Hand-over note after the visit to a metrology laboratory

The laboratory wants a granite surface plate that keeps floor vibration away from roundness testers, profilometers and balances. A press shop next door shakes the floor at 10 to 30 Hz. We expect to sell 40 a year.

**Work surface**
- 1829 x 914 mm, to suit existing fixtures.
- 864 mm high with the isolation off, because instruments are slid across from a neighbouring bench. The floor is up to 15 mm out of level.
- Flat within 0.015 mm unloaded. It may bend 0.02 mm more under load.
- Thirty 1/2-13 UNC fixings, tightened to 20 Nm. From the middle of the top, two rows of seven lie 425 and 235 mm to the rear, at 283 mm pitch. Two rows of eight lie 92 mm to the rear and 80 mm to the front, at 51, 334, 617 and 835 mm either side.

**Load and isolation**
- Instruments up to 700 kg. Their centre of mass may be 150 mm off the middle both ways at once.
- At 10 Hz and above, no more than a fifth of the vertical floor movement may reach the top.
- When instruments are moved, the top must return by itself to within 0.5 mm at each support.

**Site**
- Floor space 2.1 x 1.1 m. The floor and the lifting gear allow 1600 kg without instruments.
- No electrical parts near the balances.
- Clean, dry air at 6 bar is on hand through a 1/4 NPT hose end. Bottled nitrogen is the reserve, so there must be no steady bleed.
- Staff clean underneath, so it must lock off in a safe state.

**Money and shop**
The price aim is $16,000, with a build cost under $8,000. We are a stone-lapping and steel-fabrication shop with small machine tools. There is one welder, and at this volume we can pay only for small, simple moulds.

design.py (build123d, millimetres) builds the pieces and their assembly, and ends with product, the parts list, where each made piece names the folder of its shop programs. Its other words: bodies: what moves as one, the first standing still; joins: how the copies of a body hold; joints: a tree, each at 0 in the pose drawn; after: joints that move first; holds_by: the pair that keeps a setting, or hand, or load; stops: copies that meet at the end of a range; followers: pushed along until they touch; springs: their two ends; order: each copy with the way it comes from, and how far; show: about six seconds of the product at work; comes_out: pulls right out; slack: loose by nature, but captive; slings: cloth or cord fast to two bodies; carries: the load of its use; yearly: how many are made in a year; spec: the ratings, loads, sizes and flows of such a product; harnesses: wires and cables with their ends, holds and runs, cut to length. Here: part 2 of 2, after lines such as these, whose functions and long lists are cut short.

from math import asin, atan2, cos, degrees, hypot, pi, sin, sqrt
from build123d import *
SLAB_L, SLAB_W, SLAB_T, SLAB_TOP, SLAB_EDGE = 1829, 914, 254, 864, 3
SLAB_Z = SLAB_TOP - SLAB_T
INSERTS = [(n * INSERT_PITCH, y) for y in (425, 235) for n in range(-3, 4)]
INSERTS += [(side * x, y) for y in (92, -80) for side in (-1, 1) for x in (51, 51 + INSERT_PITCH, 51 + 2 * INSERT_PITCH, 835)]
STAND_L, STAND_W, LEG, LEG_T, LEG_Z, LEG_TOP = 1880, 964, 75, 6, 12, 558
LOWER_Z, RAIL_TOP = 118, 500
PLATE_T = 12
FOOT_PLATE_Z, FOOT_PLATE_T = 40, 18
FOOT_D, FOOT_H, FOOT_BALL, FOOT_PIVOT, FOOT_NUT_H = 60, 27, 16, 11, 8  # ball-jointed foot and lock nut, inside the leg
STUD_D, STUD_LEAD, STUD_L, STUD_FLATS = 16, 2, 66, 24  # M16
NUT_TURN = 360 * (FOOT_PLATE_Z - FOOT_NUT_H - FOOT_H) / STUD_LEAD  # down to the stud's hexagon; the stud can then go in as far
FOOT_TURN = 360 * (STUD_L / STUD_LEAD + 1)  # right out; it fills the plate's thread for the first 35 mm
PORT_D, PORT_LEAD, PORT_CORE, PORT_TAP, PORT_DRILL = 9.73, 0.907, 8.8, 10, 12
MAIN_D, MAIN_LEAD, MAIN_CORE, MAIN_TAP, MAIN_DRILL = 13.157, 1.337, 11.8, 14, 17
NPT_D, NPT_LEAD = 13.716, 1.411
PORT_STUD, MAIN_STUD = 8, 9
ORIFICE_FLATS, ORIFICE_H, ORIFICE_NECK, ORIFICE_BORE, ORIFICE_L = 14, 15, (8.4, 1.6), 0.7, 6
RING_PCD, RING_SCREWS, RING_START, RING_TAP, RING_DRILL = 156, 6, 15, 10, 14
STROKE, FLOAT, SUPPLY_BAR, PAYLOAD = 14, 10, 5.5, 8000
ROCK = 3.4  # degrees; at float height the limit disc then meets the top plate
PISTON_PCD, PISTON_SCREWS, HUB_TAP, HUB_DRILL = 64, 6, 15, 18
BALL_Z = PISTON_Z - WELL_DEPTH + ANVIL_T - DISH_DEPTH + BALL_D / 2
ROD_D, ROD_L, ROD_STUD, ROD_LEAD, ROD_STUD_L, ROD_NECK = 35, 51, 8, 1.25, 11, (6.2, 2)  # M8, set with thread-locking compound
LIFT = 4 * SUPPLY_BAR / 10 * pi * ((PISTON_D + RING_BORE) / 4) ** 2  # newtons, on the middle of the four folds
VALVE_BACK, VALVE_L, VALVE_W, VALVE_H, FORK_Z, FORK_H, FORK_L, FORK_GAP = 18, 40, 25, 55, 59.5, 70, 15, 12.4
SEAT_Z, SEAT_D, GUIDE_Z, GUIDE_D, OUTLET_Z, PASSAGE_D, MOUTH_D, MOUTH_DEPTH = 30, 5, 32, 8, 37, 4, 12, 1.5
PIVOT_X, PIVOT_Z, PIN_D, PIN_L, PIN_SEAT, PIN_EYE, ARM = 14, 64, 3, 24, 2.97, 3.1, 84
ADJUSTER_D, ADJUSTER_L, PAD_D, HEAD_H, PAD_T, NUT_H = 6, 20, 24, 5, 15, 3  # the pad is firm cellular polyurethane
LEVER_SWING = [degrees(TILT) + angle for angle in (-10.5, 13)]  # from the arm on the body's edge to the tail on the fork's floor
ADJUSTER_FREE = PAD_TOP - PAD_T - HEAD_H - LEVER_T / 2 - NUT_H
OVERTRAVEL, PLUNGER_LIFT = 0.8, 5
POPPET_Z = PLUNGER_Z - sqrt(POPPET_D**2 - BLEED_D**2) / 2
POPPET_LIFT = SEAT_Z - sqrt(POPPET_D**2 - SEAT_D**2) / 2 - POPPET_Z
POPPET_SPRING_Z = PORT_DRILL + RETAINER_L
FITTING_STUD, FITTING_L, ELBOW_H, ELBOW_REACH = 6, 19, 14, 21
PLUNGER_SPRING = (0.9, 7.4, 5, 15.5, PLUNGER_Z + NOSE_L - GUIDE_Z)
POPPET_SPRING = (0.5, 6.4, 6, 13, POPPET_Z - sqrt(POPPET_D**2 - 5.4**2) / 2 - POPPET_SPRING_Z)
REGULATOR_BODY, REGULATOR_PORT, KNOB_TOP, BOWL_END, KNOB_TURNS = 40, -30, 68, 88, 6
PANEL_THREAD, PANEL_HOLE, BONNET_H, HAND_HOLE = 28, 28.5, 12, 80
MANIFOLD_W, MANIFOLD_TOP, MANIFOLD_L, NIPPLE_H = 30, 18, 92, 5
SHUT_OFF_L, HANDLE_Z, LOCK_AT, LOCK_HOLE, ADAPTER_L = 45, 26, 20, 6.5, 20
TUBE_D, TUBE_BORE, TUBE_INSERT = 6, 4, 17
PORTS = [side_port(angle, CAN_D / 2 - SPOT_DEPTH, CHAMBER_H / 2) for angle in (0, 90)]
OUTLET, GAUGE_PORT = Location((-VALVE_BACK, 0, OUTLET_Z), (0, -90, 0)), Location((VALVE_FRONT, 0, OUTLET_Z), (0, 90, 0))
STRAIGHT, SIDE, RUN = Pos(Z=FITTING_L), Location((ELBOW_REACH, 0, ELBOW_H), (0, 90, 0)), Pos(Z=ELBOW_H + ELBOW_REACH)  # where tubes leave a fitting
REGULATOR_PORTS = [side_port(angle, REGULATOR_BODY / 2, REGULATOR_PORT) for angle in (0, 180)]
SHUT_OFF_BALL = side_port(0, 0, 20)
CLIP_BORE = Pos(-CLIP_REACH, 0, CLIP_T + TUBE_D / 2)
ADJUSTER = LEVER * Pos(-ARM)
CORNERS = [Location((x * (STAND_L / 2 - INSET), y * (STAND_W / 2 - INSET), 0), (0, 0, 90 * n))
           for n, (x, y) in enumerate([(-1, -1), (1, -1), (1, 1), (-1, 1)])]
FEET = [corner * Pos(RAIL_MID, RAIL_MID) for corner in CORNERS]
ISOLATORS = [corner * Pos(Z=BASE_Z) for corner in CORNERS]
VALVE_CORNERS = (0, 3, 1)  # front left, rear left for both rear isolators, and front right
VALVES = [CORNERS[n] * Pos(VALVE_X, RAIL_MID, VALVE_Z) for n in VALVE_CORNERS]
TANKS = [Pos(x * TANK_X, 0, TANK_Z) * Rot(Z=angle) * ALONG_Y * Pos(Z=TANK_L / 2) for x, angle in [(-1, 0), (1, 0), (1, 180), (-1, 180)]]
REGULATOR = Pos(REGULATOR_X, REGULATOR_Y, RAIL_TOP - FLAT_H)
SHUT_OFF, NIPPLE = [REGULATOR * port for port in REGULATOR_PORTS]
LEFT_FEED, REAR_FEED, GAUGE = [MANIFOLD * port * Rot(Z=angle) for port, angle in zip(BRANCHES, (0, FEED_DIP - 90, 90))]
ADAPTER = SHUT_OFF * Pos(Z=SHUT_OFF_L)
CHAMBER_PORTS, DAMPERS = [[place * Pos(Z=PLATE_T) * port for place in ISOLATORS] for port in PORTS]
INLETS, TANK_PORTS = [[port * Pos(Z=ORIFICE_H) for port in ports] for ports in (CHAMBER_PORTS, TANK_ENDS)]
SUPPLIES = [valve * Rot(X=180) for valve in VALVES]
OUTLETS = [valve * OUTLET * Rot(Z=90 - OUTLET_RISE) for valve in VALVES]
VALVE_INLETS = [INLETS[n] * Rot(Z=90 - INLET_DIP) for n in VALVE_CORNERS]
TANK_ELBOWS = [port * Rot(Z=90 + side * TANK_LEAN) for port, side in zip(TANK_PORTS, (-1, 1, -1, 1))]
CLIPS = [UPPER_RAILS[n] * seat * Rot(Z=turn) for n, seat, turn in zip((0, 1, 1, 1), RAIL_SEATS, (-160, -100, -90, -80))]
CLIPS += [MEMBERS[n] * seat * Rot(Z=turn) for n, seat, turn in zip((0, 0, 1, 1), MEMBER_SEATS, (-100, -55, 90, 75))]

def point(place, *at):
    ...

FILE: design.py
def way(place, *along):
    return [round(v, 3) for v in (place * Pos(*along)).position - place.position]


def names(piece, count, group=1):
    """The copies of a piece that has that many to a group."""
    return [f"{piece}-{n + 1}" for n in range(count * (group - 1), count * group)]


def made(material, finish, *titles):
    return {title: {"folder": title.lower().replace(" ", "_"), "material": material, "finish": finish} for title in titles}


def thread(male, d, pitch, start, end):
    return {"male": male, "d": d, "pitch": pitch, "from": start, "to": end}


def air_tube(name, *run, colour="black"):
    """From socket to socket by free lengths, points and clips. It is cut square, and longer by TUBE_INSERT for each socket."""
    ends = {key: {"on": copy, "by": "fitting", "at": point(mouth), "out": way(mouth, 0, 0, 1)}
            for key, (copy, mouth) in SOCKETS.items() if key in run}
    holds = {f"clip {n}": {"by": f"Tube clip-{n}", "at": point(clip * CLIP_BORE), "along": way(clip, 0, 1, 0), "after": f"Clip screw-{n}"}
             for n, clip in enumerate(CLIPS, 1) if f"clip {n}" in run}
    return {"name": name, "after": "Knob cover-1", "ends": ends, "holds": holds, "runs": [list(run)],
            "cables": [{"kind": f"{colour} PU hose {TUBE_D}x{TUBE_BORE}", "d": TUBE_D, "from": run[0], "to": run[-1]}]}


def put(copies, source=(0, 0, 1), travel=100):
    return {"put": [copies] if isinstance(copies, str) else copies, "from": list(source), "travel": travel}


def group(name, steps, *source):
    return [{"group": name, "steps": steps}, put("@" + name, *source)]


def tank_steps(n):
    """Each tank is welded, flushed through its drain and proved at 10 bar before it goes under the rail."""
    out = way(TANKS[n - 1], 0, 0, 1)
    return group(f"tank {n}", [put(f"Tank tube-{n}"), put(f"Tank bulkhead-{n}", [-v for v in out]), put(f"Tank end-{n}", out)], (0, 0, -1), 60)


def isolator_steps(n, fitting):
    inlet, damper, below = way(INLETS[n - 1], 0, 0, 1), way(DAMPERS[n - 1], 0, 0, 1), (0, 0, -1)
    return group(f"isolator {n}", [
        put(f"Base-{n}"), put(f"Chamber-{n}"), put(f"Orifice-{n}", inlet, 20), put(fitting, inlet, 20),
        put(f"Fitting-{n}", damper, 20), put(f"Chamber seal-{n}"),
        *group(f"piston {n}", [put(f"Well-{n}"), put(f"Top plate-{n}"), *group(f"diaphragm {n}", [put(f"Diaphragm-{n}"), put(f"Fabric ply-{n}")]),
                               put(f"Piston-{n}"), put(names("Piston screw", PISTON_SCREWS, n))]),
        put(f"Clamp ring-{n}"), put(names("Ring screw", RING_SCREWS, n)), put(f"Bearing plate-{n}"),
        *group(f"rod {n}", [put(f"Rod-{n}"), put(f"Ball-{n}", below), put(f"Centring ring-{n}", below),
                            *group(f"load plate {n}", [put(f"Load plate-{n}"), put(f"Skirt-{n}", below)])])])


def valve_steps(n):
    front, side, below = way(VALVES[n - 1], 1, 0, 0), way(VALVES[n - 1], 0, -1, 0), (0, 0, -1)
    tip = way(VALVES[n - 1] * ADJUSTER, 0, 0, -1)
    return group(f"valve {n}", [
        put(f"Valve body-{n}"), put(f"Poppet-{n}", below), put(f"Poppet spring-{n}", below), put(f"Retainer-{n}", below), put(f"Elbow-{n}", below),
        put(f"Elbow-{n + 3}", [-v for v in front]), put([f"Valve gauge-{n}", f"Valve gauge dial-{n}"], front), put(f"Plunger spring-{n}"),
        *group(f"plunger {n}", [put(f"Plunger-{n}"), put(f"Plunger seal-{n}", below)]),
        *group(f"lever {n}", [put(f"Height screw-{n}"), put(f"Pad-{n}"), put(f"Locknut-{n}", tip), put(f"Lever-{n}", tip)]),
        put(f"Pin-{n}", side)], side) + [put(names("Valve screw", 2, n), side)]


def clip_steps(*numbers):
    """Clips on faces that look the same way are sprung over the laid tubes and screwed down."""
    out = way(CLIPS[numbers[0] - 1], 0, 0, 1)
    return [put([f"{piece}-{n}" for n in numbers], out, 20) for piece in ("Tube clip", "Clip washer", "Clip screw")]


FOUR, THREE = (1, 2, 3, 4), (1, 2, 3)
CORNER_NAMES = ("front left", "front right", "rear right", "rear left")
SIDES = {1: (1, 1), 2: (1, 2), 3: (2, 2), 4: (2, 1)}  # the long rails and the lower end rail at each corner; the upper end rail is 2 more
STUD, LONG_STUD = [[thread(True, PORT_D, PORT_LEAD, [0, 0, 0], [0, 0, -length])] for length in (FITTING_STUD, PORT_STUD)]
LARGE_STUD = [thread(True, MAIN_D, MAIN_LEAD, [0, 0, 0], [0, 0, -MAIN_STUD])]
SOCKETS = {  # the fitting and its mouth at each end of a tube
    "manifold left": ("Elbow-9", LEFT_FEED * SIDE), "manifold rear": ("Tee-2", REAR_FEED * RUN), "manifold right": ("Tee-2", REAR_FEED * SIDE),
    **{f"valve {n} in": (f"Elbow-{n}", place * SIDE) for n, place in zip(THREE, SUPPLIES)},
    **{f"valve {n} out": (f"Elbow-{n + 3}", place * SIDE) for n, place in zip(THREE, OUTLETS)},
    **{f"isolator {n + 1}": (copy, place * SIDE) for n, copy, place in zip(VALVE_CORNERS, ("Elbow-7", "Tee-1", "Elbow-8"), VALVE_INLETS)},
    "rear tee": ("Tee-1", VALVE_INLETS[1] * RUN), "isolator 3": ("Fitting-5", INLETS[2] * STRAIGHT),
    **{f"chamber {n}": (f"Fitting-{n}", place * STRAIGHT) for n, place in zip(FOUR, DAMPERS)},
    **{f"tank {n}": (f"Elbow-{n + 9}", place * SIDE) for n, place in zip(FOUR, TANK_ELBOWS)},
}
IN_SUPPLY, IN_OUTLET, IN_EXHAUST = Pos(Z=FITTING_STUD / 2), OUTLET * Pos(Z=-FITTING_STUD / 2), Pos(0, 5, VALVE_H - 1)
FILTER_REGULATOR = "modular filter-regulator G1/4, size 40, 0.5 to 7 bar, 5 micron, relieving, with backflow, bowl drain and push-lock knob"
DIAL_GAUGE = "air dial gauge, 40 case, 0 to 10 bar, R1/8 taper thread at the back"
SMALL_GAUGE = "air dial gauge, 27 case, 0 to 6 bar, R1/8 taper thread at the back"
BALL_VALVE = "venting shut-off ball cock 3/2, G1/4 male to female, padlockable lever, 15 bar"
LEVELLING_FOOT = "levelling foot M16 x 66, ball joint, steel base 60, 2000 kg"

pieces = {
    **made("granite", "#55585b stone", "Slab"),
    **made("mild steel S235", "black paint",
        "Leg", "Long rail", "Upper rail", "End rail", "Cross member", "Foot post", "Foot plate", "Corner plate", "Tank end", "Tank bulkhead", "Valve bracket"),
    **made("structural steel S355", "black paint", "Tank tube"),
    **made("mild steel S235", "#2b2831 paint", "Base", "Chamber", "Load plate", "Skirt"),
    **made("aluminium 6061-T6", "#2b2831 anodised aluminium", "Top plate", "Clamp ring", "Piston", "Well", "Valve body", "Manifold"),
    **made("aluminium 6061-T6", "aluminium", "Knob cover"),
    **made("mild steel S235", "zinc steel", "Lever"),
    **made("steel C45", "zinc steel", "Rod"),
    **made("tool steel O1", "steel", "Bearing plate"),
    **made("stainless steel 303", "stainless steel", "Insert"),
    **made("stainless steel 304", "stainless steel", "Plunger spring", "Poppet spring"),
    **made("brass C360", "brass", "Orifice", "Plunger", "Retainer"),
    **made("rubber NBR", "black rubber", "Diaphragm"),
    **made("fabric", "#303030 fabric", "Fabric ply"),
    **made("foam", "#d9d6b4 foam", "Pad"),
    **{name: {"bought": "ISO4762 M5x30"} for name in ("Ring screw", "Piston screw", "Valve screw")},
    "Bolt": {"bought": "ISO4017 M10x25"},
    "Washer": {"bought": "ISO7089 M10"},
    "Foot": {"bought": LEVELLING_FOOT, "material": "steel C45", "finish": "blackened steel"},
    "Foot stud": {"bought": LEVELLING_FOOT, "material": "steel C45", "finish": "blackened steel",
                  "threads": [thread(True, STUD_D, STUD_LEAD, [0, 0, FOOT_H], [0, 0, FOOT_H + STUD_L])]},
    "Foot nut": {"bought": "ISO4035 M16"},
    "Locknut": {"bought": "ISO4035 M6"},
    "Pin": {"bought": "ISO2338 3x24"},
    "Ball": {"bought": "BALL 25"},
    "Chamber seal": {"bought": "ORING 142x2", "material": "rubber NBR"},
    "Centring ring": {"bought": "ORING 28x5", "material": "rubber NBR"},
    "Plunger seal": {"bought": "ORING 5.3x1.5", "material": "rubber NBR"},
    "Poppet": {"bought": "precision ball 7, grade 25, stainless steel 440C", "material": "stainless steel 440C", "finish": "stainless steel"},
    "Height screw": {"bought": "knurled thumb screw M6 x 20, low, head 24 x 5", "material": "mild steel S235", "finish": "zinc steel",
                     "threads": [thread(True, ADJUSTER_D, 1, [0, 0, 0], [0, 0, -ADJUSTER_L])]},
    "Fitting": {"bought": "push-in pneumatic fitting G1/8, 6 mm tube, straight, 10 bar", "material": "brass", "finish": "nickel", "threads": STUD},
    "Elbow": {"bought": "push-in elbow G1/8, 6 mm tube, swivelling, 10 bar", "material": "brass", "finish": "black plastic", "grams": 13, "threads": STUD},
    "Tee": {"bought": "push-in run tee G1/8, 6 mm tube, swivelling, 10 bar", "material": "brass", "finish": "black plastic", "grams": 16, "threads": STUD},
    "Tube clip": {"bought": "nylon P-clip 6 mm, 10 wide, M4, black", "material": "PA6", "finish": "black plastic", "grams": 0.65, "flexible": True},
    "Clip screw": {"bought": "ISO7045 M4x8"},
    "Clip washer": {"bought": "ISO7089 M4"},
    "Plug": {"bought": "taper screw plug DIN906 R1/8, steel, hexagon socket 5", "material": "mild steel S235", "finish": "blackened steel", "threads": LONG_STUD},
    "Regulator": {"bought": FILTER_REGULATOR, "material": "aluminium", "finish": "black paint", "grams": 190, "threads": [
        thread(True, PANEL_THREAD, 1, [0, 0, 0], [0, 0, BONNET_H]),
        *[thread(False, MAIN_D, MAIN_LEAD, point(port), point(port, 0, 0, -MAIN_TAP)) for port in REGULATOR_PORTS]]},
    "Regulator knob": {"bought": FILTER_REGULATOR, "material": "acetal (POM)", "finish": "black plastic", "grams": 12},
    "Panel nut": {"bought": "panel nut M28 x 1, for size 40 regulators", "material": "aluminium", "finish": "aluminium",
                  "threads": [thread(False, PANEL_THREAD, 1, [0, 0, 0], [0, 0, 6])]},
    "Nipple": {"bought": "hexagon double nipple R1/4, brass", "material": "brass", "finish": "nickel",
               "threads": [*LARGE_STUD, thread(True, MAIN_D, MAIN_LEAD, [0, 0, NIPPLE_H], [0, 0, NIPPLE_H + MAIN_STUD])]},
    "Relief valve": {"bought": "air safety relief valve R1/4, DN 6, set to 6.5 bar", "material": "brass", "finish": "brass", "grams": 40, "threads": LARGE_STUD},
    "Inlet adapter": {"bought": "thread adapter G1/4 male with seal to 1/4 NPT female, brass", "material": "brass", "finish": "nickel",
                      "threads": [*LARGE_STUD, thread(False, NPT_D, NPT_LEAD, [0, 0, ADAPTER_L], [0, 0, ADAPTER_L - MAIN_TAP])]},
    "Gauge": {"bought": DIAL_GAUGE, "material": "brass", "finish": "grey paint", "grams": 70, "threads": LONG_STUD},
    "Valve gauge": {"bought": SMALL_GAUGE, "material": "brass", "finish": "chrome", "grams": 25, "threads": LONG_STUD},
    "Valve gauge dial": {"bought": SMALL_GAUGE, "material": "aluminium", "finish": "white paint"},
    "Gauge dial": {"bought": DIAL_GAUGE, "material": "aluminium", "finish": "white paint"},
    "Shut-off valve": {"bought": BALL_VALVE, "material": "brass", "finish": "nickel", "grams": 110,
                       "threads": [*LARGE_STUD, thread(False, MAIN_D, MAIN_LEAD, [0, 0, SHUT_OFF_L], [0, 0, SHUT_OFF_L - MAIN_TAP])]},
    "Shut-off handle": {"bought": BALL_VALVE, "material": "stainless steel 304", "finish": "red paint", "grams": 35},
}
pieces["Orifice"]["threads"] = [thread(True, PORT_D, PORT_LEAD, [0, 0, -ORIFICE_NECK[1]], [0, 0, -PORT_STUD]),
                                thread(False, PORT_D, PORT_LEAD, [0, 0, ORIFICE_H], [0, 0, ORIFICE_H - PORT_TAP])]
pieces["Chamber"]["threads"] = [thread(False, PORT_D, PORT_LEAD, point(port), point(port, 0, 0, -PORT_DRILL)) for port in PORTS]
pieces["Tank end"]["threads"] = [thread(False, PORT_D, PORT_LEAD, [0, 0, 0], [0, 0, PLATE_T])]
pieces["Foot plate"]["threads"] = [thread(False, STUD_D, STUD_LEAD, [0, 0, 0], [0, 0, FOOT_PLATE_T])]
pieces["Rod"]["threads"] = [thread(True, ROD_STUD, ROD_LEAD, [0, 0, ROD_L + ROD_NECK[1]], [0, 0, ROD_L + ROD_STUD_L])]
pieces["Load plate"]["threads"] = [thread(False, ROD_STUD, ROD_LEAD, [0, 0, 0], [0, 0, PLATE_T])]

welds = [pair for n, (long, end) in SIDES.items() for pair in [  # MIG fillets; those of tanks and chambers are gas-tight
    *[(f"Leg-{n}", rail) for rail in (f"Long rail-{long}", f"Upper rail-{long}", f"End rail-{end}", f"End rail-{end + 2}")],
    (f"End rail-{end}", f"Long rail-{long}"), (f"End rail-{end + 2}", f"Upper rail-{long}"),
    *[(f"Foot post-{n}", other) for other in (f"Long rail-{long}", f"End rail-{end}", f"Leg-{n}", f"Foot plate-{n}")],
    (f"Corner plate-{n}", f"Upper rail-{long}"), (f"Corner plate-{n}", f"End rail-{end + 2}"),
    (f"Cross member-{end}", f"Upper rail-{long}"), (f"Tank tube-{n}", f"End rail-{end + 2}"),
    (f"Tank tube-{n}", f"Tank bulkhead-{n}"), (f"Tank end-{n}", f"Tank tube-{n}"), (f"Chamber-{n}", f"Base-{n}"),
    (f"Skirt-{n}", f"Load plate-{n}")]]
welds += zip(names("Valve bracket", 3), ["Upper rail-1", "End rail-3", "End rail-4"])

product = {
    "name": "Air-isolated granite surface plate",
    "yearly": 40,
    "pieces": pieces,
    "bodies": {
        "frame": [],
        "slab": ["Slab-1", *names("Insert", len(INSERTS)), *[copy for piece in ("Load plate", "Skirt", "Rod", "Ball", "Centring ring") for copy in names(piece, 4)]],
        **{f"piston {n}": [f"Well-{n}", f"Piston-{n}", f"Bearing plate-{n}", *names("Piston screw", PISTON_SCREWS, n)] for n in FOUR},
        **{f"lever {n}": [f"Lever-{n}", f"Locknut-{n}"] for n in THREE},  # the locknut is slackened while the height is set
        **{f"height {n}": [f"Height screw-{n}", f"Pad-{n}"] for n in THREE},
        **{f"plunger {n}": [f"Plunger-{n}", f"Plunger seal-{n}"] for n in THREE},
        **{f"poppet {n}": [f"Poppet-{n}"] for n in THREE},
        **{f"stud {n}": [f"Foot stud-{n}"] for n in FOUR},
        **{f"nut {n}": [f"Foot nut-{n}"] for n in FOUR},
        **{f"foot {n}": [f"Foot-{n}"] for n in FOUR},
        "knob": ["Regulator knob-1"],
        "handle": ["Shut-off handle-1"],
    },
    "joins": [
        *[[*pair, "weld"] for pair in welds],
        *[[copy, "Slab-1", "glue"] for copy in names("Insert", len(INSERTS))],
        *[join for n in FOUR for join in (["Slab-1", f"Load plate-{n}", "rests"], [f"Ball-{n}", f"Rod-{n}", "press"],
                                          [f"Bearing plate-{n}", f"Well-{n}", "glue"], [f"Diaphragm-{n}", f"Fabric ply-{n}", "overmould"])],
        *[[f"Centring ring-{n}", f"Rod-{n}", "press"] for n in FOUR],  # stretched into its groove
        *[join for n in THREE for join in ([f"Pad-{n}", f"Height screw-{n}", "glue"], [f"Pin-{n}", f"Valve body-{n}", "press"],
                                           [f"Retainer-{n}", f"Valve body-{n}", "press"])],
        ["Knob cover-1", "Cross member-1", "rests"],
    ],
    "joints": [
        {"name": "float", "type": "slide", "on": "frame", "moves": "slab", "at": [0, 0, SLAB_Z], "axis": [0, 0, 1], "range": [0, STROKE], "holds_by": "load"},
        *[{"name": f"rock {n}", "type": "ball", "on": "slab", "moves": f"piston {n}", "at": point(place, 0, 0, BALL_Z), "axis": [0, 0, 1],
           "range": [-ROCK, ROCK], "after": {"float": FLOAT}, "holds_by": "load"} for n, place in zip(FOUR, ISOLATORS)],
        *[joint for n, v in zip(THREE, VALVES) for joint in (
            {"name": f"lever {n}", "type": "hinge", "on": "frame", "moves": f"lever {n}", "at": point(v, PIVOT_X, 0, PIVOT_Z), "axis": way(v, 0, 1, 0), "range": LEVER_SWING},
            {"name": f"height {n}", "type": "screw", "on": f"lever {n}", "moves": f"height {n}", "at": point(v * ADJUSTER), "axis": way(v * ADJUSTER, 0, 0, 1),
             "pitch": 1, "range": [-360 * ADJUSTER_FREE, 360 * 4], "after": {"float": FLOAT}, "holds_by": [f"Locknut-{n}", f"Lever-{n}"]},
            {"name": f"plunger {n}", "type": "slide", "on": "frame", "moves": f"plunger {n}", "at": point(v, 0, 0, VALVE_H), "axis": [0, 0, 1], "range": [-OVERTRAVEL, PLUNGER_LIFT]},
            {"name": f"poppet {n}", "type": "slide", "on": "frame", "moves": f"poppet {n}", "at": point(v, 0, 0, POPPET_Z), "axis": [0, 0, 1], "range": [-OVERTRAVEL, POPPET_LIFT]})],
        *[joint for n, foot in zip(FOUR, FEET) for joint in (
            {"name": f"level {n}", "type": "screw", "on": "frame", "moves": f"stud {n}", "at": point(foot), "axis": [0, 0, -1], "pitch": STUD_LEAD,
             "range": [-NUT_TURN, FOOT_TURN], "comes_out": True, "after": {f"lock {n}": NUT_TURN}, "holds_by": [f"Foot nut-{n}", f"Foot plate-{n}"]},
            {"name": f"lock {n}", "type": "screw", "on": f"stud {n}", "moves": f"nut {n}", "at": point(foot), "axis": [0, 0, -1], "pitch": STUD_LEAD,
             "range": [0, NUT_TURN]},
            {"name": f"swivel {n}", "type": "ball", "on": f"stud {n}", "moves": f"foot {n}", "at": point(foot, 0, 0, FOOT_PIVOT), "axis": [0, 0, 1],
             "range": [-10, 10], "slack": True})],
        {"name": "pressure", "type": "hinge", "on": "frame", "moves": "knob", "at": point(REGULATOR), "axis": [0, 0, -1], "range": [0, 360 * KNOB_TURNS],
         "holds_by": ["Regulator knob-1", "Regulator-1"]},
        {"name": "shut off", "type": "hinge", "on": "frame", "moves": "handle", "at": point(SHUT_OFF * SHUT_OFF_BALL), "axis": [0, 0, 1],
         "range": [0, 90], "holds_by": ["Shut-off handle-1", "Shut-off valve-1"]},
    ],
    "stops": [{"joint": "float", "at": 0, "between": ["Load plate-1", "Clamp ring-1"]}, {"joint": "float", "at": STROKE, "between": ["Well-1", "Top plate-1"]}],
    "followers": [{"joint": f"{joint} {n}", "between": [f"{follower}-{n}", leader], "toward": 1} for n in THREE for joint, follower, leader in (
        ("lever", "Pad", "Slab-1"), ("plunger", "Plunger", f"Lever-{n}"), ("poppet", "Poppet", f"Plunger-{n}"))],
    "springs": [{"copy": f"{body.title()} spring-{n}", "from": ["frame", point(v, 0, 0, z)], "to": [f"{body} {n}", point(v, 0, 0, z + spring[-1])]}
                for n, v in zip(THREE, VALVES) for body, z, spring in (("plunger", GUIDE_Z, PLUNGER_SPRING), ("poppet", POPPET_SPRING_Z, POPPET_SPRING))],
    "slings": [[f"{layer}-{n}", "frame", f"piston {n}"] for layer in ("Diaphragm", "Fabric ply") for n in FOUR],  # clamped to both; the fold rolls
    "harnesses": [
        # regulated air to the three valves: a loop under the front rail, along the left cross member, and a bight across the open stand
        air_tube("Supply front left", "manifold left", 230, [-660, -360, 330], [-720, -390, 390], "clip 1",
                 235, [-660, -370, 505], [-608, -410, 515], "valve 1 in"),
        air_tube("Supply rear", "manifold rear", 290, "clip 5", 415, [-680, 70, 500], [-850, 125, 510], "valve 2 in"),
        air_tube("Supply front right", "manifold right", 1195, [-150, -160, 250], "clip 7", 104, "clip 8", 435, [790, -35, 512], "valve 3 in"),
        # a loop from each valve to its isolator lets either end be drawn out; the rear left one goes on along the rear rail to the rear right
        *[air_tube(f"Level {CORNER_NAMES[k]}", f"valve {n} out", 280, point(VALVE_INLETS[n - 1], 50, 70, 10), f"isolator {k + 1}")
          for n, k in zip(THREE, VALVE_CORNERS)],
        air_tube("Level rear right", "rear tee", 360, [-740, 150, 535], "clip 6", 260, "clip 2", 300, "clip 3", 300, "clip 4", 405, "isolator 3"),
        # from each chamber round the corner plate to its tank
        *[air_tube(f"Damping {name}", f"chamber {n}", length, point(corner, 0, 155, RAIL_TOP), f"tank {n}", colour="red")
          for n, name, corner, length in zip(FOUR, CORNER_NAMES, CORNERS, (230, 285) * 2)],
    ],
    "order": [
        put(names("Foot plate", 4)), put(names("Foot post", 4)), put(names("Long rail", 2)), put(names("End rail", 2)),
        put(["Leg-1", "Leg-2"], (0, -1, 0)), put(["Leg-3", "Leg-4"], (0, 1, 0)),
        put(names("Upper rail", 2), travel=150), put(names("End rail", 2, 2), travel=150), put(names("Cross member", 2)),
        *[step for n in FOUR for step in tank_steps(n)], put(names("Corner plate", 4)), put(names("Valve bracket", 3)),
        *[step for n in FOUR for step in group(f"foot {n}", [put([f"Foot-{n}", f"Foot stud-{n}"]), put(f"Foot nut-{n}")], (0, 0, -1))],
        put(names("Plug", 4), (0, 0, -1), 20),
        *[put(copy, way(tank, 0, 0, 1), 20) for n, tank in zip(FOUR, TANKS) for copy in (f"Orifice-{n + 4}", f"Elbow-{n + 9}")],
        *[step for n in FOUR for step in isolator_steps(n, SOCKETS[f"isolator {n}"][0])],
        put(names("Washer", 8)), put(names("Bolt", 8)),
        *[step for n in THREE for step in valve_steps(n)],
        *group("air supply", [
            put(["Regulator-1", "Regulator knob-1"]), put("Nipple-1", (-1, 0, 0)), put("Manifold-1", (-1, 0, 0)), put("Plug-5"),
            put(["Relief valve-1", "Tee-2"], (0, 1, 0)), put("Elbow-9", (-1, 0, 0)), put(["Gauge-1", "Gauge dial-1"], (0, -1, 0)),
            put(["Shut-off valve-1", "Shut-off handle-1"], (1, 0, 0)), put("Inlet adapter-1", (1, 0, 0))], (0, 0, -1)),
        put("Panel nut-1"), put("Knob cover-1"),
        *clip_steps(1), *clip_steps(2, 3, 4), *clip_steps(5), *clip_steps(6, 7, 8),
        *group("slab", [put("Slab-1"), put(names("Insert", len(INSERTS)))]),
    ],
    "show": [{"move": {"shut off": 90}, "seconds": 1}, {"move": {"float": FLOAT}, "seconds": 1.5}, {"move": {"float": STROKE - 1}, "seconds": 0.5},
             {"move": {"float": FLOAT - 3}, "seconds": 0.7}, {"move": {"float": FLOAT}, "seconds": 0.8},
             {"move": {"shut off": 0}, "seconds": 1}, {"move": {"float": 0}, "seconds": 1}],
    "carries": [{"on": ["Slab-1"], "newtons": PAYLOAD}],
    "spec": {
        "size": [STAND_L, STAND_W, SLAB_TOP], "grams": 1442000,
        "mates": [["Inlet adapter-1", "1/4 NPT"], ["Shut-off valve-1", "G1/4 port", point(ADAPTER), [1, 0, 0]], ["Insert-1", "1/2-13"],
                  ["Chamber-1", "G1/8 port", point(CHAMBER_PORTS[0]), [1, 0, 0]], ["Tank end-1", "G1/8 port"],
                  ["Valve body-1", "G1/8 port", point(OUTLETS[0]), way(OUTLETS[0], 0, 0, 1)]],
        "loads": [{"in": copy, "bar": SUPPLY_BAR} for copy in ("Chamber-1", "Tank tube-1")],
        "flows": [{"of": "air", "bar": SUPPLY_BAR, "in": point(start), "out": point(end), "open": {"float": opens}, "shut": {"float": FLOAT}}
                  for v in VALVES for start, end, opens in ((v * IN_SUPPLY, v * IN_OUTLET, 0), (v * IN_OUTLET, v * IN_EXHAUST, STROKE))],
        # the payload comes on top of the slab's own 11.4 kN, so the air has a third to spare when it stands near the middle
        "work": [{"drive": "float", "by": "fluid", "out": "float", "travel": STROKE, "newtons": PAYLOAD, "rated": round(LIFT)}],
    },
}
